**Background**
Players of bluegrass and folk music want an acoustic F-style mandolin: a hollow wooden body with a scroll and two points, a fretted neck, and eight strings in four pairs tuned G-D-A-E. It is played seated or on a strap, for hours at a time, and has to be heard across a room without an amplifier. Owners change strings and adjust the instrument themselves.

**Goals**
- At least 20 frets on a nominal 350 mm scale.
- String gap over the twelfth fret adjustable from 1.3 to 2.5 mm for every string, by hand with the strings slackened.
- Fine tuning: one turn of a key draws in no more than 1.4 mm of string, and the pitch stays when the key is let go.
- The neck's bow can be corrected from outside with a hand tool.
- No hard edge under the player's forearm.

**Constraints**
- Volume: 3,000 a year.
- Strings: standard loop-end sets of 0.28, 0.38, 0.66 and 1.02 mm. At pitch the eight pull about 780 N together, and they stay at pitch for years.
- Tuning machines must be exchangeable for the common sets of four, with posts 23 mm apart.
- It must go into a case with 750 x 290 mm inside, with everything fitted.
- Mass no more than 1.25 kg.
- A strap must attach at both ends of the body.
- Used in rooms and on stages, with damp hands and changing humidity.

---

**Where 780 N goes**

The strings pull the head toward the tail with 780 N, day and night, on an instrument that may weigh only 1.25 kg. The first choice is where they end. A bridge glued to the top would be simple, but with strings about 20 mm above the top it would twist the plate with 780 N x 20 mm = 15.6 N·m. I run the strings over a loose bridge to a tailpiece on the end of the body. The top then carries only their downward push. They bend by about 17 degrees over the saddle, so that push is 2 x 780 x sin 8.5° = 231 N. I design for 240 N at the normal setting; with the saddle raised by 3 mm the bend grows to about 19.4 degrees and the push to 263 N, and the load case must still be raised to that.

A flat top is the cheaper plate. Taken as a spruce strip 150 mm wide, 300 mm long and 4.5 mm thick, with a modulus of 10 GPa, it would sag about 11 mm under 231 N. It would need heavy bracing, which costs loudness. I carve the top as an arch 15 mm high, so that much of the load goes into compression. It is spruce, 4.5 mm thick in the middle and about 3.5 mm where the arch runs out, with two spruce tone bars and two f-holes. The back is maple, 4 mm in the middle. Both are routed from two glued boards, inside and outside, so every curve must be open to a ball cutter, and the rim keeps a flat gluing land.

The sides are 2 mm maple strips, 36 mm high, steamed and bent. The scroll is the difficulty. Its curl tightens to a 14 mm radius and then to 7.5 mm. At 14 mm the outer fibres would stretch by 1/13 = 7.7%. The long side therefore stops on the outside of the scroll, where the radius is 32 mm and the stretch 1/31 = 3.2%. The tight curl is solid wood of the mahogany head block. Mahogany blocks at the tail and points, and 3 x 6 mm linings, give the plates gluing width. White ABS strips bind the edges, and a painted maple pad, 6 mm thick and 60 mm long, gives the forearm a rest on the bass rim. The pad is 36 mm high, to lie flush with the edge of the top: at 26 mm it would stop 10 mm short and leave that edge bare under the arm. Its outer edges are rounded to 3 mm.

The tailpiece is 2 mm S355 steel, laser-cut and bent, with eight hooks for the loops. The string line passes 8.6 mm above the point where its flange meets the body, or 9.5 mm with the saddle at its lowest. Over a width of 42 mm that gives up to 780 x 9.5 / 28 mm³ = 265 MPa against a yield of 355. S235 would yield there. A sprung brass cover snaps over the hooks.

**A neck that can be straightened**

The neck is maple, with the head carved on at 13 degrees so that the strings press into the nut. It is set back 6 degrees to meet a bridge about 20 mm high. It joins the head block in a glued dovetail, 30 mm deep, which widens from 18.3 to 23 mm after its corners are rounded. Its flanks taper by 3 degrees a side, so it wedges as it reaches the floor of its socket. A tab of the back is glued over the heel.

A plain stiff neck can't be corrected, so I put a 5 mm steel rod in it. A straight rod has to lie deep to have any lever. At 12 mm deep it would leave only 1.2 mm of wood behind it near the nut, where the neck is 15.7 mm thick. I curve the rod instead: 9.5 mm deep at its ends and 12 mm in the middle, which leaves about 2.8 mm behind its channel at the thinnest place. When tightened it tries to straighten, and pushes the middle of the neck toward the strings through a maple filler strip. I estimate 1.4 kN of rod force to cancel the strings' bow, still to be tested. Under a 10 mm washer that is 1,400 / 56.5 mm² = 25 MPa, along the grain. The adjusting nut sits in the head under a small cover and takes a 4 mm hex key.

The fingerboard is 5 mm rosewood, 258 mm long, for 22 frets. The neck joins the body near the twelfth, so the rest of the board runs out over the arch, and a maple support carries all but its last 18 mm. The frets are stock nickel silver wire, pressed into 0.6 mm saw cuts.

**Fine tuning, and a saddle that moves**

An average string pulls 780 / 8 = 98 N, which on a 6 mm post is 0.29 N·m. A plain peg would have to hold that by friction alone, and would draw in about 19 mm of string a turn. A worm and an 18-tooth wheel bring this down to 1.05 mm, or 1.23 mm measured at the middle of the thick G string. The wheels are module 0.5, so wheel, worm and a plate screw fit easily in the 23 mm between posts.

Four posts share one stamped brass plate, whose brackets are curled shut round the steel worm shafts at assembly. Plates at 6,000 a year suit a progressive die, which asks for one thickness and reliefs beside the bends. Posts, wheels, worms and bushings are bar work for an automatic lathe. The 24,000 buttons are moulded in ABS.

The bridge is a rosewood base fitted to the arch, with two M4 studs. Thumbwheels on the studs carry a rosewood saddle. The base isn't fixed, so it can be slid until the octaves are true. The saddle drops 1 mm from its normal setting and rises 3 mm, where 6 mm of stud is still inside it.

Screws, M5 nuts and washers, studs, inlay dots and strings are bought.

**Order of assembly**

Sides and blocks are glued up first, then the linings, then the top with its bars and binding. The neck gets its rod, filler, adjusting nut and head veneer, and drops into the dovetail while the back is still off. The back and its binding follow. The fingerboard, already fretted, goes on with its support, then the nut and the arm pad. After varnishing come bushings, tuners, rod cover, tailpiece and end pin. The bridge and strings are next, and the tailpiece cover last.

**Check against the brief**

- Frets and scale: met. There are 22 frets on a 350 mm scale. The strings themselves are 350.4 to 353.4 mm long, to play in tune.
- String gap: met. As set it is 1.44 mm at the G strings and 1.61 mm at the E. Over the saddle's travel every string covers 1.1 to 2.9 mm. The thick strings start lower than the thin ones, so a player with a strong attack will raise the bass wheel.
- String per turn: met, 1.23 mm at worst, as long as the turns lie side by side on the post. A second layer of the G string would draw in 1.58 mm, over the 1.4 allowed, so the owner's instructions must say so.
- String sets: met. The loops go over the hooks, the grooves are cut to the four gauges, and the 1.6 mm post holes pass the 1.02 mm string.
- Pitch holds: to be tested. The worm's lead angle is 5.2 degrees, so it locks only if friction stays above tan 5.2° x cos 20° = 0.085, and grease works against that. If it slips, the worm must be made thicker, which flattens the angle.
- Neck correction: the nut can be reached from outside; its range is to be tested.
- Forearm: met along the pad, missed beyond it. The pad lifts the arm 6 mm off the side, its outer edges are rounded, and it lies flush with the edge of the top for about 50 of its 60 mm. Past that the edge of the top is square and bare. How far the pad must run along the rim is to be tried under players' arms; a longer one adds a few grams, and the model doesn't have it yet.
- 780 N for years: to be tested. I estimate 16 MPa in the throat of the neck. The slow sag of the top isn't worked out; that must be done before release, with the 263 N of the raised saddle.
- Tuner exchange: the posts are 23 mm apart, as asked. Whether other makers' bushings and screw holes fit is to be tested.
- Case: met, 671 mm long over the end pin and 260 mm wide over the arm pad. It needs padding at the ends.
- Mass: met, 1.10 kg.
- Strap: met, from the scroll to the end pin.
- Damp hands and humidity: varnish and plating are there; to be tested.
- Loudness: to be tested.
- 3,000 a year: the processes suit it; not costed.

The tightest metal parts are the tailpiece bend and the wheel teeth. The thick G string puts 98 N x 3.51 / 4.5 = 76 N on its wheel, and one tooth taking it all sees 76 N / (3 x 0.5 x 0.3) = 169 MPa. C360 brass yields at about 310 MPa half-hard but only 125 soft, so the small wheels stay open until their temper is specified and their wear tested.

design.py (build123d, millimetres) builds the pieces and their assembly, and ends with product, the parts list, where each made piece names the folder of its shop programs. Its other words: bodies: what moves as one, the first standing still; joins: how the copies of a body hold; joints: a tree, each at 0 in the pose drawn; stops: copies that meet at the end of a range; couples: gears, screws, belts and cables; followers: pushed along until they touch; cables: drawn only; order: each copy with the way it comes from, and how far; show: about six seconds of the product at work; stands: false if it is held, hung or bolted down; comes_out: pulls right out; yearly: how many are made in a year; spec: the ratings, loads, sizes and flows of such a product; lead: screwed in along its way. Part 1 of 2:

FILE: design.py
"""F-style mandolin. It lies back up: x runs from the heel to the tail, +y is the bass side, the strings face -z."""
from functools import cache
from math import acos, atan, cos, degrees, pi, radians, sin, sqrt, tan, tanh

from build123d import *


# Body outline: tangent arcs as (radius, degrees), positive to the left
TAIL_X, TAIL_FLAT = 327, 26  # the flat seats the tailpiece
TAIL_ARC, BOUT_R, UPPER_ARC = (60, 20), 140, (130, 45)
WAIST_AND_SCROLL = [(255, -4), (33, -74), (75, 24), (32, 120), (23, 85), (14, 90), (7.5, 188)]
TO_NOTCH, TO_LOWER_POINT, TO_UPPER_POINT = 37, [(175, 14), (41, -53)], (45, 70)
SHOULDER_HEADING, SHOULDER_ARC = 48, (80, 20)
THROAT_ARCS, TREBLE_ARC = [(18, 46), (16, 163)], (108, -12)
TAB_R, TAB_X = 8, -6

# Rim and plates
RIM_Z, RIM_H, STRIP, EDGE = 40, 36, 2, 5
BACK_Z, GLUE = RIM_Z + RIM_H, 0.1
ARCH, CROWN_X, ARCH_HALF, ARCH_TAIL = 15, 190, 122, 135
THIN, TOP_THICK, BACK_THICK = 3, 4.5, 4
HOLLOW_X, HOLLOW_HALF, ARCH_WAIST, HOLLOW_WAIST = 183, 128, 1.1, 1.45  # the hollow is drawn in further at the waist, to stay off the linings
RIDGE = [(-1, 39.5, 2, -0.5), (-5.5, 45.5, 5, 2), (-7.5, 53, 8.5, 3.5), (-3.5, 62, 10, 4.5), (4, 67.5, 10.5, 5), (14, 69.5, 11, 5),
         (27, 66.5, 11.5, 5), (40, 60, 13, 5.5), (52, 54, 14, 5), (66, 50.5, 15, 3.5), (82, 49.5, 16, 1.5), (100, 50, 16, -0.8)]  # x, y, half width, height
F_MIDDLE, F_REACH, F_EYES, F_NOTCH = (183, 74), (54, 17), (5, 6.5), (7, 19, 1.8)
F_EDGE = [(15, -62), (60, -18), (200, -10), (150, -6), (90, 9), (15, 72)]
BAR_ENDS, BAR_W, BAR_FLAT = ((80, 17), (275, 32)), 6, 5.5
LINING_W, LINING_H = 3, 6
LINING_RUNS = {"bass": ("long", 193, 514.5), "tail": ("long", 579, 654.5), "treble": ("waist", 40, 208)}  # strip, from, to
HEAD_BLOCK = [(-30, -25), (38, -48), (50, -38), (50, 45), (62, 72), (62, 95), (-30, 95)]
UPPER_BLOCK = [(40, -90), (40, -41.5), (52, -41.5), (78, -72), (78, -90)]
LOWER_BLOCK = [(232, -140), (232, -110), (272, -88), (285, -100), (285, -140)]
TAIL_BLOCK, BLOCK_R, SLOT_R = (16, 60), 4.5, 2.1
PAD_X, PAD_L, PAD_T, PAD_H, PAD_R, PAD_ROUND = 185, 60, 6, 36, 72, 3  # it ends flush with the edge of the top

# Neck
SCALE, NUT_X, NUT_Z, NECK_ANGLE, HEAD_ANGLE = 350, -166, 46, 6, 13
NUT_W, TAPER = 28, 0.028
JOINT_X, DOVETAIL_L, DOVETAIL_ROOT, DOVETAIL_END, ROOT_R, END_R = 12.5, 18, 15, 25, 5.2, 3.2
DOVETAIL_H, DOVETAIL_TAPER = 30, 3  # it narrows toward the back, so it wedges tight as it reaches the floor of its socket
THROAT = [(-41, 30.2, 29.5), (-35, 24, 21), (-27, 18.5, 12), (-17, 15.3, 4.5)]  # x, half width, half of the flat back
NAPE, SHAFT_START, HEEL_START, HEEL_SWEEP = (-7, 16), (6, 15.7), (116, 19), (32.5, 28)  # x and depth; the heel's crest is a quarter ellipse
HEEL = [((116, -2), 17.2, 0.55), ((139, -2), 17.9, 0.55), ((162, -2), 18.5, 0.55), ((185, -2), 19, 0.55),
        ((201, 11), 16.5, 0.62), ((206, 32), 12, 0.73), ((204, 53), 8.2, 0.85)]  # foot, half width, fullness
HEAD_T, VENEER_T = 14, 2
HEAD_CORNER, HEAD_WAIST, HEAD_WING, HEAD_DIP, HEAD_HORN = (-41, 30.5), (-82, 27.5), (-157, 43.5), (-160, 24), (-169.5, 6.5)
NOTCH_END, LOBE, LOBE_R = (-150, 5.5), (-152, 9.8), 5
ROD_D, ROD_ENDS, ROD_Z, ROD_DIP, ROD_STRAIGHT, ROD_THREAD = 5, (-29, 172), 9.5, 2.5, 16, 14
ROD_SEATS, ROD_BORE, ANCHOR_POCKET = (-22, 164), 10.5, (10, 14, 15)  # the washers' seats: in a counterbore at the head, in a pocket at the heel
BARREL_D, BARREL_L, BARREL_THREAD, BARREL_KEY = 7, 14, 9.5, 4  # the adjusting nut takes a 4 mm hex key
WINDOW, COVER_T, COVER_SCREWS = (-43, 46, 9), 1.5, [(-8, 0), (-71, 0)]
SCREW_CLEAR, SCREW_PILOT, COVER_PILOT_L, PLATE_PILOT_L = 2.4, 1.6, 3.8, 12.2
COVER_OUTLINE = [(-1, 11), (-20, 8), (-66, 8), (-80, 0)]  # one half
BOARD_L, BOARD_T, BOARD_BINDING, SUPPORT = 258, 5, 1, (180.5, 240)
FRET_COUNT, FRET_W, FRET_H, FRET_BEVEL, FRET_SLOT = 22, 2, 1, 35, (0.6, 2)  # the standard saw cut for fret wire
TANG_SIDE = [(0.25, -1.6), (0.34, -1.2), (0.34, -0.9), (0.28, -0.9), (0.28, 0)]
DOT_D, DOT_HOLE, DOT_T, DOTS = 5, 5.05, 1.5, [(5, 0), (7, 0), (10, 0), (12, 7), (12, -7), (15, 0)]
NUT_T, NUT_H, NUT_SINK, NUT_SLOPE = 5, 6.7, 0.5, 6  # the grooves fall toward the head, so the strings sound from the front edge

# Tuners
POST_X, POST_Y, POST_PITCH = -49, 16.5, 23
POSTS = [-k * POST_PITCH for k in range(4)]
PLATE_T, PLATE_W, PLATE_SHOULDERS, PLATE_TIPS, TIP_R = 1.5, 16, (4, -82), (9.5, -87), 3.5
PLATE_SCREWS = [9.5, *(x - 13.5 for x in POSTS[:3]), -85.5]
BORDER_W, BORDER_DEPTH = 0.5, 0.2  # the coined line inside the plate's rim; it stops short of brackets and tips
BORDER = [(6.5, 4.4, -35, 7), *((x - 18.75, 6.5, 0, 10) for x in POSTS[:3]), (-85, 3.8, 37, 4.5)]  # x, y, angle, length
MODULE, TEETH, PRESSURE, BACKLASH, WORM_PITCH_D, WORM_L = 0.5, 18, 20, 0.1, 5.5, 7
LEAD, CENTRES = pi * MODULE, (MODULE * TEETH + WORM_PITCH_D) / 2
HELIX = -degrees(atan(MODULE / WORM_PITCH_D))  # left-handed, as the worms lie over their wheels: anticlockwise raises the pitch
WORM_Z, SHAFT_D, SPIGOT_D, SPIGOT_L, PLAY = 6.3, 4, 3, 8, 0.1
COLLAR_D, COLLARS = 5.2, (1, 0.7)  # they take the thrust on both sides of the inner bracket
EAR_Y, EAR_W, EAR_R, EAR_BORE, EAR_SEAM, RELIEF = 6, 7.8, 1.2, 4.15, 0.2, 1.2
WORM_REACH = {"short": 17, "medium": 19, "long": 26}  # from the worm's middle to its button
WORM_ORDER, BUTTON_TURNS = ["medium", "short", "medium", "long"], {1: [35, 15, 110, 30], -1: [70, 10, -20, 85]}
BUTTON_ROWS = [(0, 6, 5.6), (2, 10.6, 5.9), (4.5, 13, 6), (7, 13.6, 6), (9.5, 12.8, 5.8), (12, 10, 5.4), (14, 5, 4.4)]  # height, width, thickness
WHEEL_FACE, HUB_D, WHEEL_Z, WHEEL_HOLE = 3, 7, PLATE_T + PLAY, (5.05, 4.25, 1.2)
WHEEL_H = WORM_Z + WHEEL_FACE / 2 - WHEEL_Z
POST_D, POST_L, POST_SPIGOT, POST_FLATS, POST_HOLE, STRING_HOLE = 6, 26, 5, 4.2, 23, 1.6
POST_TAP, BUTTON_HOLE = (3, 0.5, 7.5), (2.96, 10.5)  # M3 and its depth; tight on the knurl
BUSH_HOLE, BUSH_L, BUSH_FLANGE = 8, 8, (10.5, 1.2)

# Bridge, tailpiece and strings
BRIDGE_X, BRIDGE_Z = 184, RIM_Z - EDGE - ARCH
BASE_L, BASE_W, BASE_H, BASE_TOE, BASE_SEAT, BASE_GAP = 115, 10, 6, 2, 38, 14
STUD_Y, STUD_D, STUD_L, STUD_DEPTH, STUD_PITCH = 26, 4, 18, 5, 0.7
STUD_HOLE, SADDLE_HOLE = 4.1, 4.3
THUMB_D, THUMB_T, THUMB_EDGE, THUMB_LIFT = 16, 3, 0.3, 1
THUMB_OFF = STUD_L - STUD_DEPTH - THUMB_LIFT
SADDLE_L, SADDLE_W, SADDLE_H, LAND = 68, 8, 10, (2, 8, 1.5)
SADDLE_Z = BASE_H + THUMB_LIFT + THUMB_T
COURSES = [(1.02, 1.5), (0.66, -0.5), (0.38, 0.5), (0.28, -1.5)]  # gauge, and the saddle's offset, G to E
NUT_SPACING, SADDLE_SPACING = (6.6, 2.2), (11.5, 3.2)  # course to course, string to string
SADDLE_SINK, GROOVE_H = 0.4, 1.8
TAIL_T, TAIL_R, TAIL_SLOPE, TAIL_RISE, TAIL_DROP = 2, 2, 12, 8, 35
TAIL_L, TAIL_W, FLANGE_W, TAIL_FLARE = 62, 48, 42, 20
LUG_L, LUG_W = 3, 2  # at the front corners of the plate: the cover is pushed home against them
BARB_X, BARB_H, BARB_RAMPS, LID_NOTCH = 52, 0.4, (2, 0.8), 3.5  # a barb on each edge clicks into a notch in the cover's wall
HOOK_W, HOOK_PITCH, HOOK_ROOT, HOOK_ANGLE, HOOK_L = 3, 5, 1.5, 135, 3.5  # for loop-end strings
HOOK_H = TAIL_R + (TAIL_R + TAIL_T) * -cos(radians(HOOK_ANGLE)) + HOOK_L * sin(radians(HOOK_ANGLE))
LID_T, LID_L, LID_NOSE, LID_LIP, LID_PINCH = 0.6, 37, (9, 8), 2.5, 0.3
TAIL_SCREWS, TAIL_PILOT = [(8, 9), (-8, 9), (0, 27)], 2.1

# End pin
PIN_D, PIN_L, PIN_FOOT, PIN_WAIST, PIN_HEAD = 11, 10, 9, 6.5, 5.5
PIN_Z, PIN_BORE, PIN_SINK = RIM_H / 2, 3.2, 6.4  # for a countersunk 3 mm wood screw

FLIP = Rot(180, 0, 0)
NECK = Pos(NUT_X, 0, NUT_Z) * Rot(0, NECK_ANGLE, 0)  # at the nut, under the fingerboard
HEAD = Pos(-NUT_T, 0, 0) * Rot(0, HEAD_ANGLE, 0)  # on the neck, under the veneer
TAIL_PLATE = Pos(0, 0, -TAIL_RISE) * Rot(0, -TAIL_SLOPE, 0) * Rot(0, 180, 0)  # on the tailpiece: x toward the bridge, z off the top
TAIL_TANGENT = TAIL_R * tan(radians(90 - TAIL_SLOPE) / 2)
BOTTOM, TOP = (Align.CENTER, Align.CENTER, Align.MIN), (Align.CENTER, Align.CENTER, Align.MAX)


def arcs(start, heading, bends, end=None):
    """Tangent arcs from a point; one more closes to the end, if there is one."""
    at, way, edges = Vector(start), Vector(1, 0).rotate(Axis.Z, heading), []
    with BuildLine():
        for radius, turn in bends:
            edges.append(JernArc(at, way, radius, turn).edge())
            at, way = edges[-1] @ 1, edges[-1] % 1
        if end:
            edges.append(TangentArc(at, end, tangent=way).edge())
    return edges


def backward(edges):
    return [Edge.make_three_point_arc(e @ 1, e @ 0.5, e @ 0) for e in reversed(edges)]


def mirrored(*bends):
    return [(radius, -turn) for radius, turn in bends]


@cache
def runs():
    """The outline from corner to corner, clockwise from the tab."""
    tail = Vector(TAIL_X, TAIL_FLAT / 2), Vector(TAIL_X, -TAIL_FLAT / 2)
    bass = arcs(tail[0], 90, [TAIL_ARC, (BOUT_R, 90 - TAIL_ARC[1]), UPPER_ARC, *WAIST_AND_SCROLL])
    treble = arcs(tail[1], -90, mirrored(TAIL_ARC, (BOUT_R, TO_NOTCH)))
    widest = (bass[1] @ 1).X, -(bass[1] @ 1).Y
    lower, upper = arcs(widest, 0, TO_LOWER_POINT), arcs(widest, 180, [*mirrored(UPPER_ARC), TO_UPPER_POINT])
    return {"throat": arcs((0, TAB_R), SHOULDER_HEADING, mirrored(SHOULDER_ARC) + THROAT_ARCS, bass[-1] @ 1),
            "long": [*backward(bass), Edge.make_line(*tail), *treble],
            "point": [Edge.make_line(treble[-1] @ 1, lower[-1] @ 1)],
            "waist": backward(lower) + upper,
            "shoulder": backward(arcs((0, -TAB_R), -SHOULDER_HEADING, [SHOULDER_ARC, TREBLE_ARC], upper[-1] @ 1)),
            "tab": [Edge.make_line((0, -TAB_R), (TAB_X, -TAB_R)), *arcs((TAB_X, -TAB_R), 180, [(TAB_R, -180)]), Edge.make_line((TAB_X, TAB_R), (0, TAB_R))]}


@cache
def outline(inset=0):
    face = Face(Wire([edge for run in runs().values() for edge in run]))
    face = Face(face.outer_wire().offset_2d(-inset)) if inset else face
    return face if face.normal_at().Z > 0 else -face


def side_start():
    """The long side starts where this arc ends, on the outside of the scroll; the tight curl is the head block's own wood."""
    return runs()["long"][2]


@cache
def joint_plan(z, grow=0):
    """The neck's end at this height, seen from the back: all before the joint face, and the dovetail."""
    wider = grow - (z - RIM_Z) * tan(radians(DOVETAIL_TAPER))
    x, root, end, half = JOINT_X + grow, DOVETAIL_ROOT / 2 + wider, DOVETAIL_END / 2 + wider, 22
    with BuildSketch() as plan:
        side = [(2 * NUT_X, half), (x, half), (x, root), (x + DOVETAIL_L, end)]
        Polygon(*[(u, -v) for u, v in side], *side[::-1], align=None)
        fillet([v for v in plan.vertices() if v.X > x + 1], END_R + grow)
        fillet([v for v in plan.vertices() if abs(v.X - x) < 0.01 and abs(v.Y) < root + 1], ROOT_R - grow)
    return plan.face()


@cache
def joint(grow=0):
    """The room that the neck's end takes."""
    with BuildPart() as room:
        loft([Pos(0, 0, z) * joint_plan(z, grow) for z in (0, BACK_Z)], ruled=True)
        with Locations((JOINT_X + grow, 0, RIM_Z + DOVETAIL_H + grow)):
            Box(2 * DOVETAIL_L, 2 * DOVETAIL_END, RIM_H, align=(Align.MIN, Align.CENTER, Align.MIN), mode=Mode.SUBTRACT)
    return room.part


@cache
def strip_plan(run, at_neck=False, in_scroll=False):
    """One strip of the band round the body, between its mitres."""
    chain = list(runs().values())
    cuts = [(after[0] @ 0, before[-1] % 1 + after[0] % 0) for before, after in zip(chain, chain[1:] + chain[:1])]
    with BuildSketch() as band:
        add(outline())
        add(outline(STRIP), mode=Mode.SUBTRACT)
        for at, way in cuts + [(side_start() @ 1, side_start() % 1)] * in_scroll:
            with Locations(Location(at, -way.get_signed_angle(Vector(1, 0), Vector(0, 0, 1)))):
                with Locations((0, -1.4 * STRIP)):
                    Rectangle(GLUE, 3.2 * STRIP, mode=Mode.SUBTRACT)
        if at_neck:
            add(joint_plan(RIM_Z), mode=Mode.SUBTRACT)
    return band.faces().sort_by(lambda face: face.distance_to(runs()[run][len(runs()[run]) // 2] @ 0.5))[0]


def slab(plan, height):
    with BuildPart() as part:
        extrude(plan, amount=height, dir=(0, 0, 1))
    return part.part


def make_binding(run, top=False):
    return slab(strip_plan(run, top), EDGE)


@cache
def side_plan(run):
    with BuildSketch() as plan:
        add(strip_plan(run, True, True))
        if run == "long":  # its end is rounded to fit the routed rebate
            with Locations(side_start() @ 1):
                Circle(SLOT_R - GLUE / 2)
            add(strip_plan(run), mode=Mode.INTERSECT)
    return plan.face()


def make_side(run):
    with BuildPart() as side:
        add(slab(side_plan(run), RIM_H))
        if run == "long":
            with Locations(tail_holes()):
                Hole(PIN_BORE / 2, 2 * STRIP)
    return side.part


def tail_holes():
    return [Pos(TAIL_X, y, z) * Rot(0, 90, 0) for y, z in [*TAIL_SCREWS, (0, PIN_Z)]]


@cache
def lining_plan(name):
    run, start, end = LINING_RUNS[name]
    path = Wire(runs()[run])
    with BuildSketch() as plan:
        add(outline(STRIP))
        add(outline(STRIP + LINING_W), mode=Mode.SUBTRACT)
        for length in (start, end):
            at, way = path @ (length / path.length), path % (length / path.length)
            with Locations(Location(at, -way.get_signed_angle(Vector(1, 0), Vector(0, 0, 1)))):
                Rectangle(GLUE, 3 * (STRIP + LINING_W), mode=Mode.SUBTRACT)
    return plan.faces().sort_by(lambda face: face.distance_to(path @ ((start + end) / 2 / path.length)))[0]


def make_lining(name):  # a solid lining, steamed and bent like the sides
    return slab(lining_plan(name), LINING_H)


def make_head_block():
    with BuildPart() as block:
        with BuildSketch() as plan:
            add(outline())
            fillet(plan.vertices().sort_by_distance(runs()["long"][0] @ 0)[0], SLOT_R)  # the slot ends in the cutter's radius
            with BuildSketch(mode=Mode.PRIVATE) as reach:
                Polygon(*HEAD_BLOCK, align=None)
                fillet(reach.vertices(), 2 * BLOCK_R)
            add(reach.sketch, mode=Mode.INTERSECT)
            add([strip_plan(run, False, True) for run in ("long", "shoulder")], mode=Mode.SUBTRACT)
            with Locations(side_start() @ 1):
                Circle(SLOT_R, mode=Mode.SUBTRACT)
        extrude(plan.faces().sort_by(SortBy.AREA)[-1], amount=RIM_H)
        add(RIM.inverse() * joint(GLUE / 2), mode=Mode.SUBTRACT)
    return block.solids().sort_by(SortBy.VOLUME)[-1]


def make_point_block(corners):
    with BuildSketch() as plan:
        Polygon(*corners[::-1], align=None)
        add(outline(STRIP), mode=Mode.INTERSECT)
        with Locations(runs()["point"][0] @ 0):
            Circle(BLOCK_R, mode=Mode.SUBTRACT)
    return slab(plan.face(), RIM_H)


def make_tail_block():
    with BuildPart() as block:
        with BuildSketch():
            with Locations((TAIL_X - STRIP, 0)):
                RectangleRounded(2 * TAIL_BLOCK[0], TAIL_BLOCK[1], BLOCK_R)
            add(outline(STRIP), mode=Mode.INTERSECT)
        extrude(amount=RIM_H)
        with Locations(tail_holes()):
            Hole(TAIL_PILOT / 2, STRIP + TAIL_BLOCK[0] + 1)
    return block.part


def make_arm_pad():
    crest = outline().bounding_box().max.Y + PAD_T
    with BuildSketch() as plan:
        with Locations((PAD_X, crest - PAD_R)):
            Circle(PAD_R)
        with Locations((PAD_X, crest)):
            Rectangle(PAD_L, PAD_L, mode=Mode.INTERSECT)
    with BuildPart() as pad:
        add(slab(plan.face(), PAD_H))
        fillet(pad.edges(), PAD_ROUND)  # the inner edges go with the room for the body
        add(Pos(0, 0, -1) * slab(outline(), PAD_H + 2), mode=Mode.SUBTRACT)
    return pad.part


def arch_width(x, waist=ARCH_WAIST):
    if x > CROWN_X:
        return ARCH_HALF * sqrt(max(1 - ((x - CROWN_X) / ARCH_TAIL) ** 2, 0.05))
    return ARCH_HALF * max(sin(pi / 2 * x / CROWN_X), 0.08) ** waist


def arch(x, y):
    """The outside of a plate: 1 at the crown, and 0 and level at the edge."""
    along = abs(x - CROWN_X) / (ARCH_TAIL if x > CROWN_X else CROWN_X)
    return (max(1 - along ** 2.5, 0) * max(1 - (y / arch_width(x)) ** 2, 0)) ** 2


def thickness(x, y, middle):
    """Graduated: thinnest in the recurve, and thick again toward the gluing land."""
    land = 3 * (y / arch_width(x, HOLLOW_WAIST)) ** 8 + 5 * ((x - HOLLOW_X) / HOLLOW_HALF) ** 10
    return THIN + (middle - THIN) * arch(x, y) + 9 * tanh(land / 9)


def plate_z(x, y, middle=None):
    """The outside of a plate over its gluing land, or the inside of one that is so thick in the middle."""
    return EDGE + ARCH * arch(x, y) - (thickness(x, y, middle) if middle else 0)


@cache
def below_arch(middle=None):
    grid = [[(x, y, plate_z(x, y, middle)) for y in range(-136, 137, 8)] for x in range(-26, 335, 8)]
    return Solid.extrude(Face.make_surface_from_array_of_points(grid, tol=0.02), (0, 0, -2 * ARCH))


@cache
def scroll_ridge():
    path = Edge.make_spline([Vector(x, y) for x, y, *_ in RIDGE])
    with BuildPart() as ridge:
        for x, y, half, height in RIDGE:
            along = path.tangent_at(Vector(x, y))
            across, foot = Vector(-along.Y, along.X), half + 3
            inner, crest, outer = [(u, plate_z(x + u * across.X, y + u * across.Y) + rise) for u, rise in ((-foot, -1.2), (0, height), (foot, -1.2))]
            with BuildSketch(Plane((x, y), x_dir=across, z_dir=along)):
                with BuildLine():
                    SagittaArc(inner, crest, -(height + 1) / 12)
                    SagittaArc(crest, outer, -(height + 1) / 12)
                    Polyline(outer, (foot, 2), (-foot, 2), inner)
                make_face()
        loft()
    return ridge.part


@cache
def f_hole():
    """Each edge of the stem leaves one eye smoothly and ends as the wing of the other."""
    with BuildSketch() as hole:
        Polygon((F_NOTCH[0], 0), (0, F_NOTCH[1] / 2), (-F_NOTCH[0], 0), (0, -F_NOTCH[1] / 2), align=None)
        fillet(hole.vertices(), F_NOTCH[2])
        outer, inner = [arcs((-way * F_REACH[0], -way * F_REACH[1]), way * 90, F_EDGE) for way in (1, -1)]
        with BuildLine():
            add(outer + inner)
            Line(outer[-1] @ 1, inner[0] @ 0)
            Line(inner[-1] @ 1, outer[0] @ 0)
        make_face()
        for radius, way in zip(F_EYES, (-1, 1)):
            with Locations((way * (F_REACH[0] - radius), way * F_REACH[1])):
                Circle(radius)
    return Pos(F_MIDDLE) * hole.face()


@cache
def plate_plan(top):
    with BuildSketch() as plan:
        add(outline(STRIP))
        if top:  # the notch clears the dovetail's flanks
            add([joint_plan(RIM_Z - 2 * EDGE, GLUE / 2), f_hole(), f_hole().mirror(Plane.XZ)], mode=Mode.SUBTRACT)
    return plan.face()


def make_plate(top=False):  # the centre seam is a flush glue line in the blank, and has no edge here
    """The back or top, carved whole from two bookmatched boards that are first glued along y = 0. The gluing land is at z = 0."""
    with BuildPart() as plate:
        add(below_arch())
        add(scroll_ridge())
        add(slab(plate_plan(top), 2 * ARCH), mode=Mode.INTERSECT)
        add(below_arch(TOP_THICK if top else BACK_THICK), mode=Mode.SUBTRACT)
    return plate.part


def make_top():
    return make_plate(top=True).mirror(Plane.XY)


def bar_place(side):
    (x0, y0), (x1, y1) = BAR_ENDS
    return Location(((x0 + x1) / 2, side * (y0 + y1) / 2, BAR_FLAT), side * degrees(atan((y1 - y0) / (x1 - x0))))

def make_tone_bar(side):
    with BuildPart() as bar:
        Box(round((Vector(BAR_ENDS[1]) - Vector(BAR_ENDS[0])).length), BAR_W, ARCH, align=BOTTOM)
        add(bar_place(side).inverse() * below_arch(TOP_THICK), mode=Mode.INTERSECT)
    return bar.part


def board_half(x):
    return NUT_W / 2 + TAPER * x

def neck_section(foot, crest, half, flat=1, full=0.55):
    """A round-backed section from the face of the neck to its back; foot and crest are (x, z)."""
    foot, crest = Vector(foot[0], 0, foot[1]), Vector(crest[0], 0, crest[1])
    depth = (crest - foot).length
    with BuildSketch(Plane(foot, x_dir=(0, 1, 0), z_dir=Vector(0, 1, 0).cross(crest - foot))) as section:
        with BuildLine():
            flank = [(half, 0), (half, full * depth), (flat + full * (half - flat), depth), (flat, depth)]
            other = [(-y, z) for y, z in reversed(flank)]
            Line(other[-1], flank[0])
            Bezier(*flank)
            Line(flank[-1], other[0])
            Bezier(*other)
        make_face()
    return section.sketch.face()


def on_head(x, z):
    point = (HEAD * Pos(x, 0, z)).position
    return point.X, point.Z


def heel_crest(angle):
    return HEEL_START[0] + HEEL_SWEEP[0] * sin(radians(angle)), HEEL_START[1] + HEEL_SWEEP[1] * (1 - cos(radians(angle)))


@cache
def head_plan(throat=False):
    """The head from its corners to its tip; the veneer runs on over the throat to the nut."""
    with BuildSketch() as plan:
        with BuildLine():
            start = (0, NUT_W / 2) if throat else HEAD_CORNER
            if throat:
                Spline(HEAD_CORNER, *[row[:2] for row in THROAT[1:]], start)
            ThreePointArc(HEAD_CORNER, HEAD_WAIST, HEAD_WING)
            ThreePointArc(HEAD_WING, HEAD_DIP, HEAD_HORN)
            Polyline(HEAD_HORN, NOTCH_END, (NOTCH_END[0], 0), (start[0], 0), start)
        make_face()
        fillet([v for v in plan.vertices() if v.X <= HEAD_WING[0]], 1)
        with Locations(LOBE):
            Circle(LOBE_R, mode=Mode.SUBTRACT)
        mirror(about=Plane.XZ)
    return plan.face()


def post_holes():
    return [(POST_X + x, side * POST_Y) for side in (1, -1) for x in POSTS]


def rod_bends():
    """The rod dips away from the fingerboard between two straight ends."""
    quarter = (ROD_ENDS[1] - ROD_ENDS[0] - 2 * ROD_STRAIGHT) / 4
    turn = 2 * atan(ROD_DIP / 2 / quarter)
    return [(quarter / sin(turn), k * degrees(turn)) for k in (1, -2, 1)]


@cache
def rod_path():
    """In the XZ plane of the neck."""
    bends = arcs((ROD_ENDS[0] + ROD_STRAIGHT, ROD_Z), 0, rod_bends())
    flat = Wire([Edge.make_line((ROD_ENDS[0], ROD_Z), bends[0] @ 0), *bends, Edge.make_line(bends[-1] @ 1, (ROD_ENDS[1], ROD_Z))])
    return Plane.XZ * flat


def anchor_pocket():
    """Room for the fixed nut and its washer in the heel."""
    with BuildSketch() as plan:
        with Locations((ROD_SEATS[1] + ANCHOR_POCKET[0] / 2, 0)):
            RectangleRounded(*ANCHOR_POCKET[:2], 1.6)
    return plan.face()


@cache
def make_neck():
    body = NECK.inverse()
    with BuildPart() as neck:
        throat = [neck_section(on_head(x, -2), on_head(x, HEAD_T), half, flat) for x, half, flat in THROAT]
        shaft = neck_section((SHAFT_START[0], -2), SHAFT_START, board_half(SHAFT_START[0]))
        heel = [neck_section(foot, heel_crest(90 * k / (len(HEEL) - 1)), half, full=full) for k, (foot, half, full) in enumerate(HEEL)]
        loft([*throat, neck_section((NAPE[0] - 3, -2), NAPE, NUT_W / 2 + 0.1), shaft])
        loft([shaft, heel[0]])
        loft(heel)
        add(HEAD * slab(head_plan(), HEAD_T))
        add(body * slab(outline() & Face.make_rect(4 * (JOINT_X + DOVETAIL_L), 42), BACK_Z))
        add(body * joint() + HEAD * Solid.make_box(-2 * HEAD_WING[0], 100, 30, Plane((2 * HEAD_WING[0], -50, -5))), mode=Mode.INTERSECT)
        split(bisect_by=Plane.XY)
        split(bisect_by=Plane(HEAD))
        with BuildSketch(Plane.YZ.offset(ROD_ENDS[0])):  # the rod's channel
            with Locations((0, (ROD_D + GLUE) / 2 - ROD_Z)):
                SlotOverall(4 * ROD_Z, ROD_D + GLUE, 90)
        sweep(path=rod_path(), mode=Mode.SUBTRACT)
        extrude(anchor_pocket(), amount=ANCHOR_POCKET[2], mode=Mode.SUBTRACT)
        with BuildSketch(Plane.YZ.offset(ROD_SEATS[0])):  # the counterbore runs out through the face of the head
            with Locations((0, ROD_Z)):
                Circle(ROD_BORE / 2)
        extrude(amount=HEAD_WAIST[0], mode=Mode.SUBTRACT)
        with Locations(HEAD * FLIP):
            with Locations(post_holes()):
                Hole(BUSH_HOLE / 2, HEAD_T + 1)
            with Locations(COVER_SCREWS[1]):
                Hole(SCREW_PILOT / 2, COVER_PILOT_L)
        with Locations([HEAD * Pos(POST_X + x, side * POST_Y, HEAD_T) for side in (1, -1) for x in PLATE_SCREWS]):
            Hole(SCREW_PILOT / 2, PLATE_PILOT_L)
    return neck.part


def make_truss_rod():
    with BuildPart() as rod:
        with BuildSketch(Plane.YZ.offset(ROD_ENDS[0])):
            with Locations((0, ROD_Z)):
                Circle(ROD_D / 2)
        sweep(path=rod_path())
    return rod.part


FILLER = Pos(0, ROD_D / 2, 0) * Rot(90, 0, 0)  # in the neck
FILLER_PILOT = FILLER.inverse() * HEAD * FLIP * Pos(COVER_SCREWS[0])


@cache
def filler_plan():
    """Drawn lying on its side: y is its depth in the neck. It fills the channel from seat to seat."""
    with BuildSketch() as plan:
        with BuildLine():
            edge = Plane.XZ.to_local_coords(rod_path()).moved(Pos(0, -ROD_D / 2))
            add(edge)
            Polyline(edge @ 0, (ROD_ENDS[0], -(ROD_ENDS[0] + NUT_T) * tan(radians(HEAD_ANGLE))), (-NUT_T, 0), (ROD_ENDS[1], 0), edge @ 1)
        make_face()
        with Locations((ROD_SEATS[0], 0)):
            Rectangle(ROD_SEATS[1] - ROD_SEATS[0], 4 * ROD_Z, align=(Align.MIN, Align.CENTER), mode=Mode.INTERSECT)
    return plan.face()


def make_filler():
    with BuildPart() as filler:
        add(slab(filler_plan(), ROD_D))
        with Locations(FILLER_PILOT):
            Hole(SCREW_PILOT / 2, COVER_PILOT_L)
    return filler.part


def make_veneer():
    with BuildPart() as veneer:
        with BuildSketch():
            add(head_plan(throat=True))
            with Locations((WINDOW[0], 0)):
                SlotOverall(*WINDOW[1:], mode=Mode.SUBTRACT)
            with Locations(post_holes()):
                Circle(BUSH_HOLE / 2, mode=Mode.SUBTRACT)
            with Locations(COVER_SCREWS):
                Circle(SCREW_PILOT / 2, mode=Mode.SUBTRACT)
        extrude(amount=VENEER_T)
    return veneer.part


def make_rod_cover():
    with BuildPart() as cover:
        with BuildSketch() as plan:
            Polygon(*COVER_OUTLINE, *[(x, -y) for x, y in COVER_OUTLINE[-2::-1]], align=None)
            fillet(plan.vertices(), 4)
            with Locations(COVER_SCREWS):
                Circle(SCREW_CLEAR / 2, mode=Mode.SUBTRACT)
        extrude(amount=COVER_T)
    return cover.part


def fret_x(n):
    return SCALE * (1 - 2 ** (-n / 12))


def fret_places():
    return [fret_x(n + 1) for n in range(FRET_COUNT)]


def dot_places():
    return [((fret_x(n - 1) + fret_x(n)) / 2, y) for n, y in DOTS]


def board_plan(start, end, inset=0):
    with BuildSketch() as plan:
        Polygon(*[(x, side * (board_half(x) - inset)) for x, side in ((start, -1), (end, -1), (end, 1), (start, 1))], align=None)
    return plan.face()


def make_fingerboard():
    with BuildPart() as board:
        extrude(board_plan(0, BOARD_L, BOARD_BINDING), amount=BOARD_T)
        with Locations([(x, 0, BOARD_T) for x in fret_places()]):
            Box(FRET_SLOT[0], 2 * NUT_W, FRET_SLOT[1], align=TOP, mode=Mode.SUBTRACT)
        with Locations([(x, y, BOARD_T) for x, y in dot_places()]):
            Hole(DOT_HOLE / 2, DOT_T)
    return board.part


def make_board_binding():
    with BuildPart() as strip:
        Box(BOARD_L, BOARD_BINDING, BOARD_T, align=(Align.MIN, Align.CENTER, Align.MIN))
    return strip.part


def fret_halves(x):
    """Half the length of the crown, which runs out over the binding, and of the tang, which is nipped back inside it."""
    crown = board_half(x - FRET_W / 2)
    return crown, crown - BOARD_BINDING - GLUE


def make_fret(x):  # standard 2 x 1 fret wire with bevelled ends
    crown, tang = fret_halves(x)
    with BuildPart() as fret:
        with BuildSketch(Plane.XZ):
            Circle(FRET_W / 2)
        extrude(amount=crown, both=True)
        with BuildSketch(Plane.YZ):
            Trapezoid(2 * crown, 2 * FRET_H, 90 - FRET_BEVEL, align=(Align.CENTER, Align.MIN))
        extrude(amount=FRET_W, both=True, mode=Mode.INTERSECT)
        with BuildSketch(Plane.XZ):
            Polygon(*TANG_SIDE, *[(-u, v) for u, v in TANG_SIDE[::-1]], align=None)
        extrude(amount=tang, both=True)
    return fret.part


def make_dot():
    with BuildPart() as dot:
        Cylinder(DOT_D / 2, DOT_T, align=TOP)
    return dot.part


def make_support():
    """Carries the fingerboard over the top, round the end of the dovetail."""
    with BuildPart() as support:
        with BuildSketch():
            add(board_plan(*SUPPORT))
            with Locations((SUPPORT[0], 0)):
                RectangleRounded(2 * DOVETAIL_L + 1, DOVETAIL_END + 0.5, END_R + 0.2, mode=Mode.SUBTRACT)
        extrude(amount=ARCH)
        add(NECK.inverse() * FRONT * below_arch(), mode=Mode.SUBTRACT)
    return support.part


def string_y(spacing):
    """From the outer G string to the outer E string."""
    return [(course - 1.5) * spacing[0] + side * spacing[1] / 2 for course in range(4) for side in (-1, 1)]


def groove_roots(spacing, sink):
    """Each 60 degree groove is cut to its gauge, so that all strings lie this deep with their undersides."""
    return [(y, -sink - COURSES[i // 2][0] / 2) for i, y in enumerate(string_y(spacing))]


def grooves(spacing, sink):
    """V-grooves along x in a face at z = 0."""
    with BuildPart() as cut:
        with BuildSketch(Plane.YZ):
            with Locations(groove_roots(spacing, sink)):
                Polygon((0, 0), (GROOVE_H * tan(pi / 6), GROOVE_H), (-GROOVE_H * tan(pi / 6), GROOVE_H), align=None)
        extrude(amount=SADDLE_W, both=True)
    return cut.part


def make_nut():
    with BuildPart() as nut:
        Box(NUT_T, NUT_W, NUT_H, align=BOTTOM)
        add(Pos(NUT_T / 2, 0, NUT_H) * Rot(0, -NUT_SLOPE, 0) * grooves(NUT_SPACING, NUT_SINK), mode=Mode.SUBTRACT)
    return nut.part


@cache
def tuner_plate_plan():
    """The flat of the plate, with a notch in its edge at each bracket; x = 0 at the lowest post."""
    with BuildSketch() as plan:
        with BuildLine():
            for shoulder, tip, way in zip(PLATE_SHOULDERS, PLATE_TIPS, (1, -1)):
                nose = ThreePointArc((tip + way * TIP_R, 0), *[(tip + way * TIP_R * cos(radians(a)), TIP_R * sin(radians(a))) for a in (35, 70)])
                TangentArc(nose @ 1, (shoulder, PLATE_W / 2), tangent=nose % 1)
            Line(*[(x, PLATE_W / 2) for x in PLATE_SHOULDERS])
            mirror(about=Plane.XZ)
        make_face()
        fillet([v for v in plan.vertices() if abs(v.Y) > PLATE_W / 2 - 0.1], 1.5)
        with Locations([(x - CENTRES, side * (EAR_Y - EAR_R + PLATE_W / 2)) for x in POSTS for side in (1, -1)]):
            Rectangle(EAR_W + 2 * RELIEF, PLATE_W, mode=Mode.SUBTRACT)
        with Locations([(x, 0) for x in POSTS]):
            Circle((POST_SPIGOT + PLAY) / 2, mode=Mode.SUBTRACT)
        with Locations([(x, 0) for x in PLATE_SCREWS]):
            Circle(SCREW_CLEAR / 2, mode=Mode.SUBTRACT)
    return plan.face()


def bent(start, heading, radius, turn, length, thick):
    """The section of a bend of sheet and of the leg after it, about its middle line."""
    with BuildSketch() as section:
        with BuildLine():
            bend = JernArc(start, Vector(1, 0).rotate(Axis.Z, heading), radius + thick / 2, turn)
            Line(bend @ 1, bend @ 1 + (bend % 1) * length)
        trace(line_width=thick)
    return section.face()


EAR_WALL = (EAR_W - EAR_BORE) / 2
PRONG_L = pi * (EAR_BORE + EAR_WALL) / 4 + EAR_BORE / 2 - EAR_SEAM


def make_tuner_plate(closed=True):
    """Each bracket is stamped as a hook that is open toward the wheel; its prong is curled shut round the worm's shaft."""
    corner = (Align.MIN, Align.MIN)
    with BuildPart() as ear:
        with BuildSketch(Plane.YZ):
            add(bent((EAR_Y - EAR_R, PLATE_T / 2), 0, EAR_R, 90, WORM_Z - PLATE_T - EAR_R, PLATE_T))
        extrude(amount=EAR_W / 2, both=True)
        eye = Plane((0, EAR_Y, WORM_Z), x_dir=(1, 0, 0), z_dir=(0, -1, 0))
        with BuildSketch(eye):
            Circle(EAR_W / 2)
            split(bisect_by=Plane.XZ, keep=Keep.BOTTOM)
            if not closed:
                Rectangle(PRONG_L, EAR_W / 2, align=corner)
        extrude(amount=-PLATE_T)
        with BuildSketch(eye):
            Circle(EAR_BORE / 2)
            with Locations((0, -EAR_BORE / 2)):
                Rectangle(EAR_BORE / 2, EAR_BORE / 2, align=corner)
                Rectangle(PRONG_L, EAR_SEAM if closed else EAR_BORE, align=corner)
        extrude(amount=-PLATE_T, mode=Mode.SUBTRACT)
        mirror(about=Plane.XZ)
    with BuildPart() as plate:
        extrude(tuner_plate_plan(), amount=PLATE_T, dir=(0, 0, 1))
        with Locations([(x - CENTRES, 0) for x in POSTS]):
            add(ear.part)
        for x, y, angle, length in BORDER:
            with Locations([Location((x, side * y, PLATE_T), side * angle) for side in (1, -1)]):
                Box(length, BORDER_W, BORDER_DEPTH, align=TOP, mode=Mode.SUBTRACT)
    return plate.part


def worm_steps(kind):
    """Diameter and upper end of each step of the shaft, from the collars to the spigot."""
    inner, outer, reach = EAR_Y - PLAY, EAR_Y + PLATE_T + PLAY, WORM_REACH[kind]
    return -outer - COLLARS[0], [(COLLAR_D, -outer), (SHAFT_D, -inner), (COLLAR_D, COLLARS[1] - inner), (SHAFT_D, -WORM_L / 2),
                                 (WORM_PITCH_D + 2 * MODULE, WORM_L / 2), (SHAFT_D, reach), (SPIGOT_D, reach + SPIGOT_L)]


def worm_gap(radius):
    """The width of the thread's groove at this radius."""
    return LEAD / 2 + BACKLASH + 2 * (radius - WORM_PITCH_D / 2) * tan(radians(PRESSURE))


@cache
def make_worm(kind):
    low, steps = worm_steps(kind)
    root, over = WORM_PITCH_D / 2 - 1.2 * MODULE, WORM_PITCH_D / 2 + 1.2 * MODULE
    with BuildPart() as groove:
        with BuildSketch(Plane.XZ):
            Polygon(*[(r, side * worm_gap(r) / 2) for r, side in ((root, -1), (over, -1), (over, 1), (root, 1))], align=None)
        sweep(path=Edge.make_helix(LEAD, LEAD, WORM_PITCH_D / 2, lefthand=True), is_frenet=True)
    with BuildPart() as worm:
        for diameter, high in steps:
            with Locations((0, 0, low)):
                Cylinder(diameter / 2, high - low, rotation=(0, 0, 90), align=BOTTOM)
            low = high
        for k in range(-3, 3):
            add(Pos(0, 0, k * LEAD) * groove.part, mode=Mode.SUBTRACT)
    return worm.part


def make_button():
    with BuildPart() as button:
        for height, width, thick in BUTTON_ROWS:
            with BuildSketch(Plane.XY.offset(height)):
                Ellipse(width / 2, thick / 2)
        loft()
        Cylinder(BUTTON_HOLE[0] / 2, BUTTON_HOLE[1], align=BOTTOM, mode=Mode.SUBTRACT)
    return button.part


def make_wheel():
    pitch_r = MODULE * TEETH / 2
    base_r, tip_r, root_r = pitch_r * cos(radians(PRESSURE)), pitch_r + MODULE, pitch_r - 1.25 * MODULE
    twist = degrees(WHEEL_FACE * tan(radians(HELIX)) / pitch_r)

    def flank(r, side):
        roll = acos(min(base_r / r, 1))
        angle = (LEAD / 2 - BACKLASH / 2) / (2 * pitch_r) + tan(radians(PRESSURE)) - radians(PRESSURE) - tan(roll) + roll
        return r * cos(angle), side * r * sin(angle)

    with BuildSketch() as tooth:
        with BuildLine():
            for side in (1, -1):
                ThreePointArc(flank(base_r, side), flank(pitch_r, side), flank(tip_r, side))
            Line(flank(tip_r, 1), flank(tip_r, -1))
            Polyline(flank(base_r, 1), flank(HUB_D / 2, 1), flank(HUB_D / 2, -1), flank(base_r, -1))
        make_face()
    with BuildSketch() as teeth:
        Circle(root_r)
        with PolarLocations(0, TEETH, -twist / 2):
            add(tooth.sketch)
    with BuildPart() as wheel:
        Cylinder(HUB_D / 2, WHEEL_H - WHEEL_FACE, align=BOTTOM)
        add(Pos(0, 0, WHEEL_H - WHEEL_FACE) * Solid.extrude_linear_with_rotation(teeth.face(), (0, 0, 0), (0, 0, WHEEL_FACE), twist))
        with BuildSketch():
            RectangleRounded(*WHEEL_HOLE)
        extrude(amount=WHEEL_H, mode=Mode.SUBTRACT)
    return wheel.part


def turned(profile):
    """A body of revolution about z from (radius, height) corners."""
    with BuildPart() as part:
        with BuildSketch(Plane.XZ):
            Polygon(*profile, align=None)
        revolve(axis=Axis.Z)
    return part.part


POST_TOP = WHEEL_Z + WHEEL_H  # flush, so that the screw tightens on the post and cannot press the wheel onto the plate
POST_PROFILE = [(0, -POST_L), (POST_D / 2 - 0.8, -POST_L), (POST_D / 2, 0.8 - POST_L), (POST_D / 2, 0), (POST_SPIGOT / 2, 0), (POST_SPIGOT / 2, POST_TOP), (0, POST_TOP)]
BUSH_PROFILE = [((POST_D + PLAY) / 2, -BUSH_L), (BUSH_HOLE / 2 - 0.2, -BUSH_L), (BUSH_HOLE / 2 + 0.04, 0.8 - BUSH_L), (BUSH_HOLE / 2 + 0.04, 0), (BUSH_FLANGE[0] / 2, 0),
                (BUSH_FLANGE[0] / 2, BUSH_FLANGE[1] - 0.5), (BUSH_FLANGE[0] / 2 - 0.5, BUSH_FLANGE[1]), ((POST_D + PLAY) / 2, BUSH_FLANGE[1])]
PIN_PROFILE = [(PIN_BORE / 2, 0), (PIN_FOOT / 2, 0), (PIN_FOOT / 2, 1), (PIN_WAIST / 2, 1), (PIN_WAIST / 2, PIN_L - PIN_HEAD), (PIN_D / 2, PIN_L - PIN_HEAD), (PIN_D / 2, PIN_L - 2),
               (PIN_D / 2 - 0.5, PIN_L - 0.8), (PIN_D / 2 - 1.5, PIN_L), (PIN_SINK / 2, PIN_L), (PIN_BORE / 2, PIN_L - (PIN_SINK - PIN_BORE) / 2)]


def make_post():
    with BuildPart() as post:
        add(turned(POST_PROFILE))
        with Locations([(0, side * (POST_FLATS + POST_D) / 2, WHEEL_Z) for side in (1, -1)]):
            Box(POST_D, POST_D, WHEEL_H, align=BOTTOM, mode=Mode.SUBTRACT)
        with Locations((0, 0, POST_TOP)):
            size, pitch, depth = POST_TAP
            Hole(size / 2, depth)
            Hole((size - pitch) / 2, depth + 1.25)
        with Locations((0, 0, -POST_HOLE)):
            Cylinder(STRING_HOLE / 2, POST_D, rotation=(90, 0, 0), mode=Mode.SUBTRACT)
    return post.part


def make_bushing():
    return turned(BUSH_PROFILE)


def make_end_pin():
    return turned(PIN_PROFILE)


@cache
def base_profile():
    """The bridge base from the side: u across the strings, v off the crown of the top."""
    def sole(y):
        return y, ARCH * (arch(BRIDGE_X, y) - 1)

    toe = sole(BASE_L / 2)
    with BuildSketch() as profile:
        with BuildLine():
            ThreePointArc(sole(BASE_GAP), sole((BASE_GAP + toe[0]) / 2), toe)
            Line(toe, (toe[0], toe[1] + BASE_TOE))
            SagittaArc((toe[0], toe[1] + BASE_TOE), (BASE_SEAT, BASE_H), 2)
            Polyline((BASE_SEAT, BASE_H), (0, BASE_H), (0, 2))
            TangentArc((0, 2), sole(BASE_GAP), tangent=(1, 0))
        make_face()
        mirror(about=Plane.YZ)
    return profile.face()


def make_bridge_base():
    with BuildPart() as base:
        with BuildSketch(Plane.YZ):
            add(base_profile())
        extrude(amount=BASE_W / 2, both=True)
        with Locations((0, STUD_Y, BASE_H), (0, -STUD_Y, BASE_H)):
            Hole(STUD_HOLE / 2, STUD_DEPTH)
    return base.part


def saddle_lands():
    """The middle of the crest under each course."""
    return [(offset, (course - 1.5) * SADDLE_SPACING[0]) for course, (_, offset) in enumerate(COURSES)]


def make_saddle():
    with BuildPart() as saddle:
        with BuildSketch():
            SlotOverall(SADDLE_L, SADDLE_W, 90)
        extrude(amount=SADDLE_H - LAND[2])
        with BuildSketch():
            with Locations(saddle_lands()):
                RectangleRounded(*LAND[:2], 0.5)
        extrude(amount=SADDLE_H)
        add(Pos(0, 0, SADDLE_H) * grooves(SADDLE_SPACING, SADDLE_SINK), mode=Mode.SUBTRACT)
        with Locations((0, STUD_Y), (0, -STUD_Y)):
            Hole(SADDLE_HOLE / 2)
    return saddle.part

def make_thumbwheel():
    with BuildPart() as wheel:
        Cylinder(THUMB_D / 2, THUMB_T, align=BOTTOM)
        chamfer(wheel.edges().filter_by(GeomType.CIRCLE), THUMB_EDGE)
        Hole(STUD_D / 2)
    return wheel.part


def hook_places():
    return [(3.5 - k) * HOOK_PITCH for k in range(8)]

def tail_plate_corners():
    side = [(TAIL_TANGENT, FLANGE_W / 2), (TAIL_TANGENT + 3, FLANGE_W / 2), (TAIL_FLARE, TAIL_W / 2),
            (BARB_X - BARB_RAMPS[0], TAIL_W / 2), (BARB_X, TAIL_W / 2 + BARB_H), (BARB_X + BARB_RAMPS[1], TAIL_W / 2),
            (TAIL_L - LUG_L, TAIL_W / 2), (TAIL_L - LUG_L, TAIL_W / 2 + LUG_W), (TAIL_L, TAIL_W / 2 + LUG_W)]
    return [(x, -y) for x, y in side] + side[::-1]


def tail_flange():
    root = TAIL_TANGENT - TAIL_RISE
    with BuildSketch() as flange:
        with Locations((0, root)):
            Rectangle(FLANGE_W, TAIL_DROP - root, align=(Align.CENTER, Align.MIN))
        fillet(flange.vertices().group_by(Axis.Y)[-1], 18)
        with Locations(*TAIL_SCREWS, (0, PIN_Z)):
            Circle(PIN_BORE / 2, mode=Mode.SUBTRACT)
    return flange.face()


def make_tailpiece():
    """x = 0 is the side of the body, z = 0 the top edge of the rim."""
    with BuildPart() as tailpiece:
        with BuildSketch(Plane.YZ):
            add(tail_flange())
        extrude(amount=TAIL_T)
        with BuildSketch(Plane.XZ):
            add(bent((TAIL_T / 2, TAIL_TANGENT - TAIL_RISE), -90, TAIL_R, TAIL_SLOPE - 90, 1, TAIL_T))
        extrude(amount=FLANGE_W / 2, both=True)
        with BuildSketch(Plane(TAIL_PLATE)):
            Polygon(*tail_plate_corners(), align=None)
            with Locations([(TAIL_L, y) for y in hook_places()]):
                Rectangle(2 * HOOK_ROOT, HOOK_W)
        extrude(amount=TAIL_T)
        with BuildSketch(*[Plane(TAIL_PLATE * Pos(0, y) * Rot(90, 0, 0)) for y in hook_places()]):
            add(bent((TAIL_L + HOOK_ROOT, TAIL_T / 2), 0, TAIL_R, HOOK_ANGLE, HOOK_L, TAIL_T))
        extrude(amount=HOOK_W / 2, both=True)
    return tailpiece.part


LID_INSIDE = TAIL_W - 2 * LID_PINCH, TAIL_T + HOOK_H + LID_T
LID_TAB, LID_X = LID_INSIDE[0] - 2 * LID_LIP, TAIL_L - LUG_L - LID_L
NOTCH_X, NOTCH_Z = BARB_X + BARB_RAMPS[1] - LID_NOTCH / 2 - LID_X, HOOK_H - 0.5


def cover_nose():
    tip = LID_L + LID_NOSE[0]
    with BuildSketch() as nose:
        with BuildLine():
            SagittaArc((tip, LID_TAB / 2), (tip, -LID_TAB / 2), LID_NOSE[1])
            Polyline((tip, -LID_TAB / 2), (LID_L, -LID_TAB / 2), (LID_L, LID_TAB / 2), (tip, LID_TAB / 2))
        make_face()
    return nose.face()


def make_tail_cover():
    """A sprung channel: its nose lies on the hooks, and its rear wall stands on the plate. z = 0 is the inside of its face."""
    width, depth = LID_INSIDE
    with BuildPart() as cover:
        with BuildSketch(Plane.YZ):
            with Locations((0, -depth / 2)):
                RectangleRounded(width + 2 * LID_T, depth + 2 * LID_T, 2 * LID_T)
                RectangleRounded(width, depth, LID_T, mode=Mode.SUBTRACT)
            with Locations((0, -depth)):
                Rectangle(LID_TAB, depth, mode=Mode.SUBTRACT)
        extrude(amount=LID_L)
        with Locations((NOTCH_X, 0, -NOTCH_Z)):
            Box(LID_NOTCH, 2 * width, depth, align=TOP, mode=Mode.SUBTRACT)
        extrude(cover_nose(), amount=LID_T, dir=(0, 0, 1))
        with BuildSketch(Plane.XZ):
            add(bent((0, LID_T / 2), 180, LID_T, 90, HOOK_H - LID_T, LID_T))
        extrude(amount=LID_TAB / 2, both=True)
    return cover.part


def make_screw(d, length, head, height, point=0, sunk=False):
    """A bought cross-recessed screw: pan head, or countersunk."""
    shank = [(0, -length), (0.2 if point else 0.38 * d, -length), (d / 2, (point or 0.12 * d) - length)]
    crown = [(d / 2, -height), (head / 2, 0), (0, 0)] if sunk else [(d / 2, 0), (head / 2, 0), (head / 2, height / 2), (0.42 * head, 0.8 * height), (0.3 * head, height), (0, height)]
    with BuildPart() as screw:
        add(turned(shank + crown))
        with Locations([Location((0, 0, 0 if sunk else height), angle) for angle in (0, 90)]):
            Box(0.5 * head, 0.12 * head, 0.6 * height, align=TOP, mode=Mode.SUBTRACT)
    return screw.part


def make_rod_nut():
    with BuildPart() as nut:
        with BuildSketch():
            RegularPolygon(4, 6, major_radius=False)
            Circle(ROD_D / 2, mode=Mode.SUBTRACT)
        extrude(amount=4.7)
    return nut.part


def make_adjusting_nut():
    with BuildPart() as nut:
        add(turned([(ROD_D / 2, 0), (BARREL_D / 2, 0), (BARREL_D / 2, BARREL_L), (0, BARREL_L), (0, BARREL_THREAD), (ROD_D / 2, BARREL_THREAD)]))
        with BuildSketch():
            RegularPolygon(BARREL_KEY / 2, 6, major_radius=False)
        extrude(amount=BARREL_L, mode=Mode.SUBTRACT)
    return nut.part


def make_rod_washer():
    return turned([(2.65, 0), (5, 0), (5, 1), (2.65, 1)])


def make_stud():
    return turned([(0, 0), (STUD_D / 2, 0), (STUD_D / 2, 0.5 - STUD_L), (STUD_D / 2 - 0.45, -STUD_L), (0, -STUD_L)])


RIM, BACK, UNDER_TOP = Pos(0, 0, RIM_Z), Pos(0, 0, BACK_Z), Pos(0, 0, RIM_Z - EDGE)
FRONT, BOARD = RIM * FLIP, NECK * FLIP
FACE = NECK * HEAD * FLIP
BRIDGE = Pos(BRIDGE_X, 0, BRIDGE_Z) * FLIP
TAILPIECE = Pos(TAIL_X, 0, RIM_Z)
TUNERS = {side: NECK * HEAD * Pos(POST_X, side * POST_Y, HEAD_T) for side in (1, -1)}
KEYS = [(side, k) for side in (1, -1) for k in range(4)]


def post_at(side, k):
    return TUNERS[side] * Pos(POSTS[k], 0, 0)


def worm_at(side, k):
    return post_at(side, k) * Pos(-CENTRES, 0, WORM_Z) * Rot(-90 * side, 0, 0)


if __name__ == "__main__":
    binding = {run: make_binding(run) for run in runs()}
    lining = {name: make_lining(name) for name in LINING_RUNS}
    frets = [BOARD * Pos(x, 0, BOARD_T) * make_fret(x) for x in fret_places()]
    worms = {kind: [worm_at(side, k) * make_worm(kind) for side, k in KEYS if WORM_ORDER[k] == kind] for kind in WORM_REACH}
    tuner_plate, wheel, post, button, bushing = make_tuner_plate(), make_wheel(), make_post(), make_button(), make_bushing()
    board_binding, dot, thumbwheel, stud = make_board_binding(), make_dot(), make_thumbwheel(), make_stud()
    wheel_screw, head_screw, tail_screw = make_screw(3, 6, 5.6, 2.4), make_screw(2.2, 13, 4.2, 1.8, 1.8), make_screw(2.9, 16, 5.5, 2.4, 2.3)
    cover_screw, rod_washer = make_screw(2.2, 6.5, 4.2, 1.8, 1.8), make_rod_washer()
    seats = [NECK * Pos(x, 0, ROD_Z) * Rot(0, turn, 0) * Rot(0, 0, 90) for x, turn in zip(ROD_SEATS, (-90, 90))]
    *tail_screws, end_pin = [RIM * hole * Pos(0, 0, TAIL_T) for hole in tail_holes()]
    assembly = Compound(children=[
        BACK * make_plate(),  # Back-1
        RIM * make_top(),  # Top-1
        FRONT * bar_place(-1) * make_tone_bar(-1),  # Bass bar-1
        FRONT * bar_place(1) * make_tone_bar(1),  # Treble bar-1
        RIM * make_head_block(),  # Head block-1
        RIM * make_tail_block(),  # Tail block-1
        RIM * make_point_block(UPPER_BLOCK),  # Upper point block-1
        RIM * make_point_block(LOWER_BLOCK),  # Lower point block-1
        RIM * make_side("long"),  # Side long-1
        RIM * make_side("point"),  # Side point-1
        RIM * make_side("waist"),  # Side waist-1
        RIM * make_side("shoulder"),  # Side shoulder-1
        *[level * lining["bass"] for level in (RIM, BACK * Pos(0, 0, -LINING_H))],  # Lining bass
        *[level * lining["tail"] for level in (RIM, BACK * Pos(0, 0, -LINING_H))],  # Lining tail
        *[level * lining["treble"] for level in (RIM, BACK * Pos(0, 0, -LINING_H))],  # Lining treble
        *[level * binding["long"] for level in (BACK, UNDER_TOP)],  # Binding long
        *[level * binding["point"] for level in (BACK, UNDER_TOP)],  # Binding point
        *[level * binding["waist"] for level in (BACK, UNDER_TOP)],  # Binding waist
        BACK * binding["shoulder"],  # Binding shoulder-1
        BACK * binding["throat"],  # Binding throat-1
        BACK * binding["tab"],  # Binding tab-1
        UNDER_TOP * make_binding("shoulder", top=True),  # Top binding shoulder-1
        UNDER_TOP * make_binding("throat", top=True),  # Top binding throat-1
        BACK * Pos(0, 0, -EDGE - PAD_H) * make_arm_pad(),  # Arm pad-1
        NECK * make_neck(),  # Neck-1
        NECK * make_truss_rod(),  # Truss rod-1
        *[seat * rod_washer for seat in seats],  # Rod washer
        seats[0] * Pos(0, 0, 1) * make_adjusting_nut(),  # Adjusting nut-1
        seats[1] * Pos(0, 0, 1) * make_rod_nut(),  # Rod nut-1
        NECK * FILLER * make_filler(),  # Filler strip-1
        FACE * make_veneer(),  # Head veneer-1
        FACE * Pos(0, 0, VENEER_T) * make_rod_cover(),  # Rod cover-1
        *[FACE * Pos(x, y, VENEER_T + COVER_T) * cover_screw for x, y in COVER_SCREWS],  # Cover screw
        NECK * make_support(),  # Fingerboard support-1
        BOARD * make_fingerboard(),  # Fingerboard-1
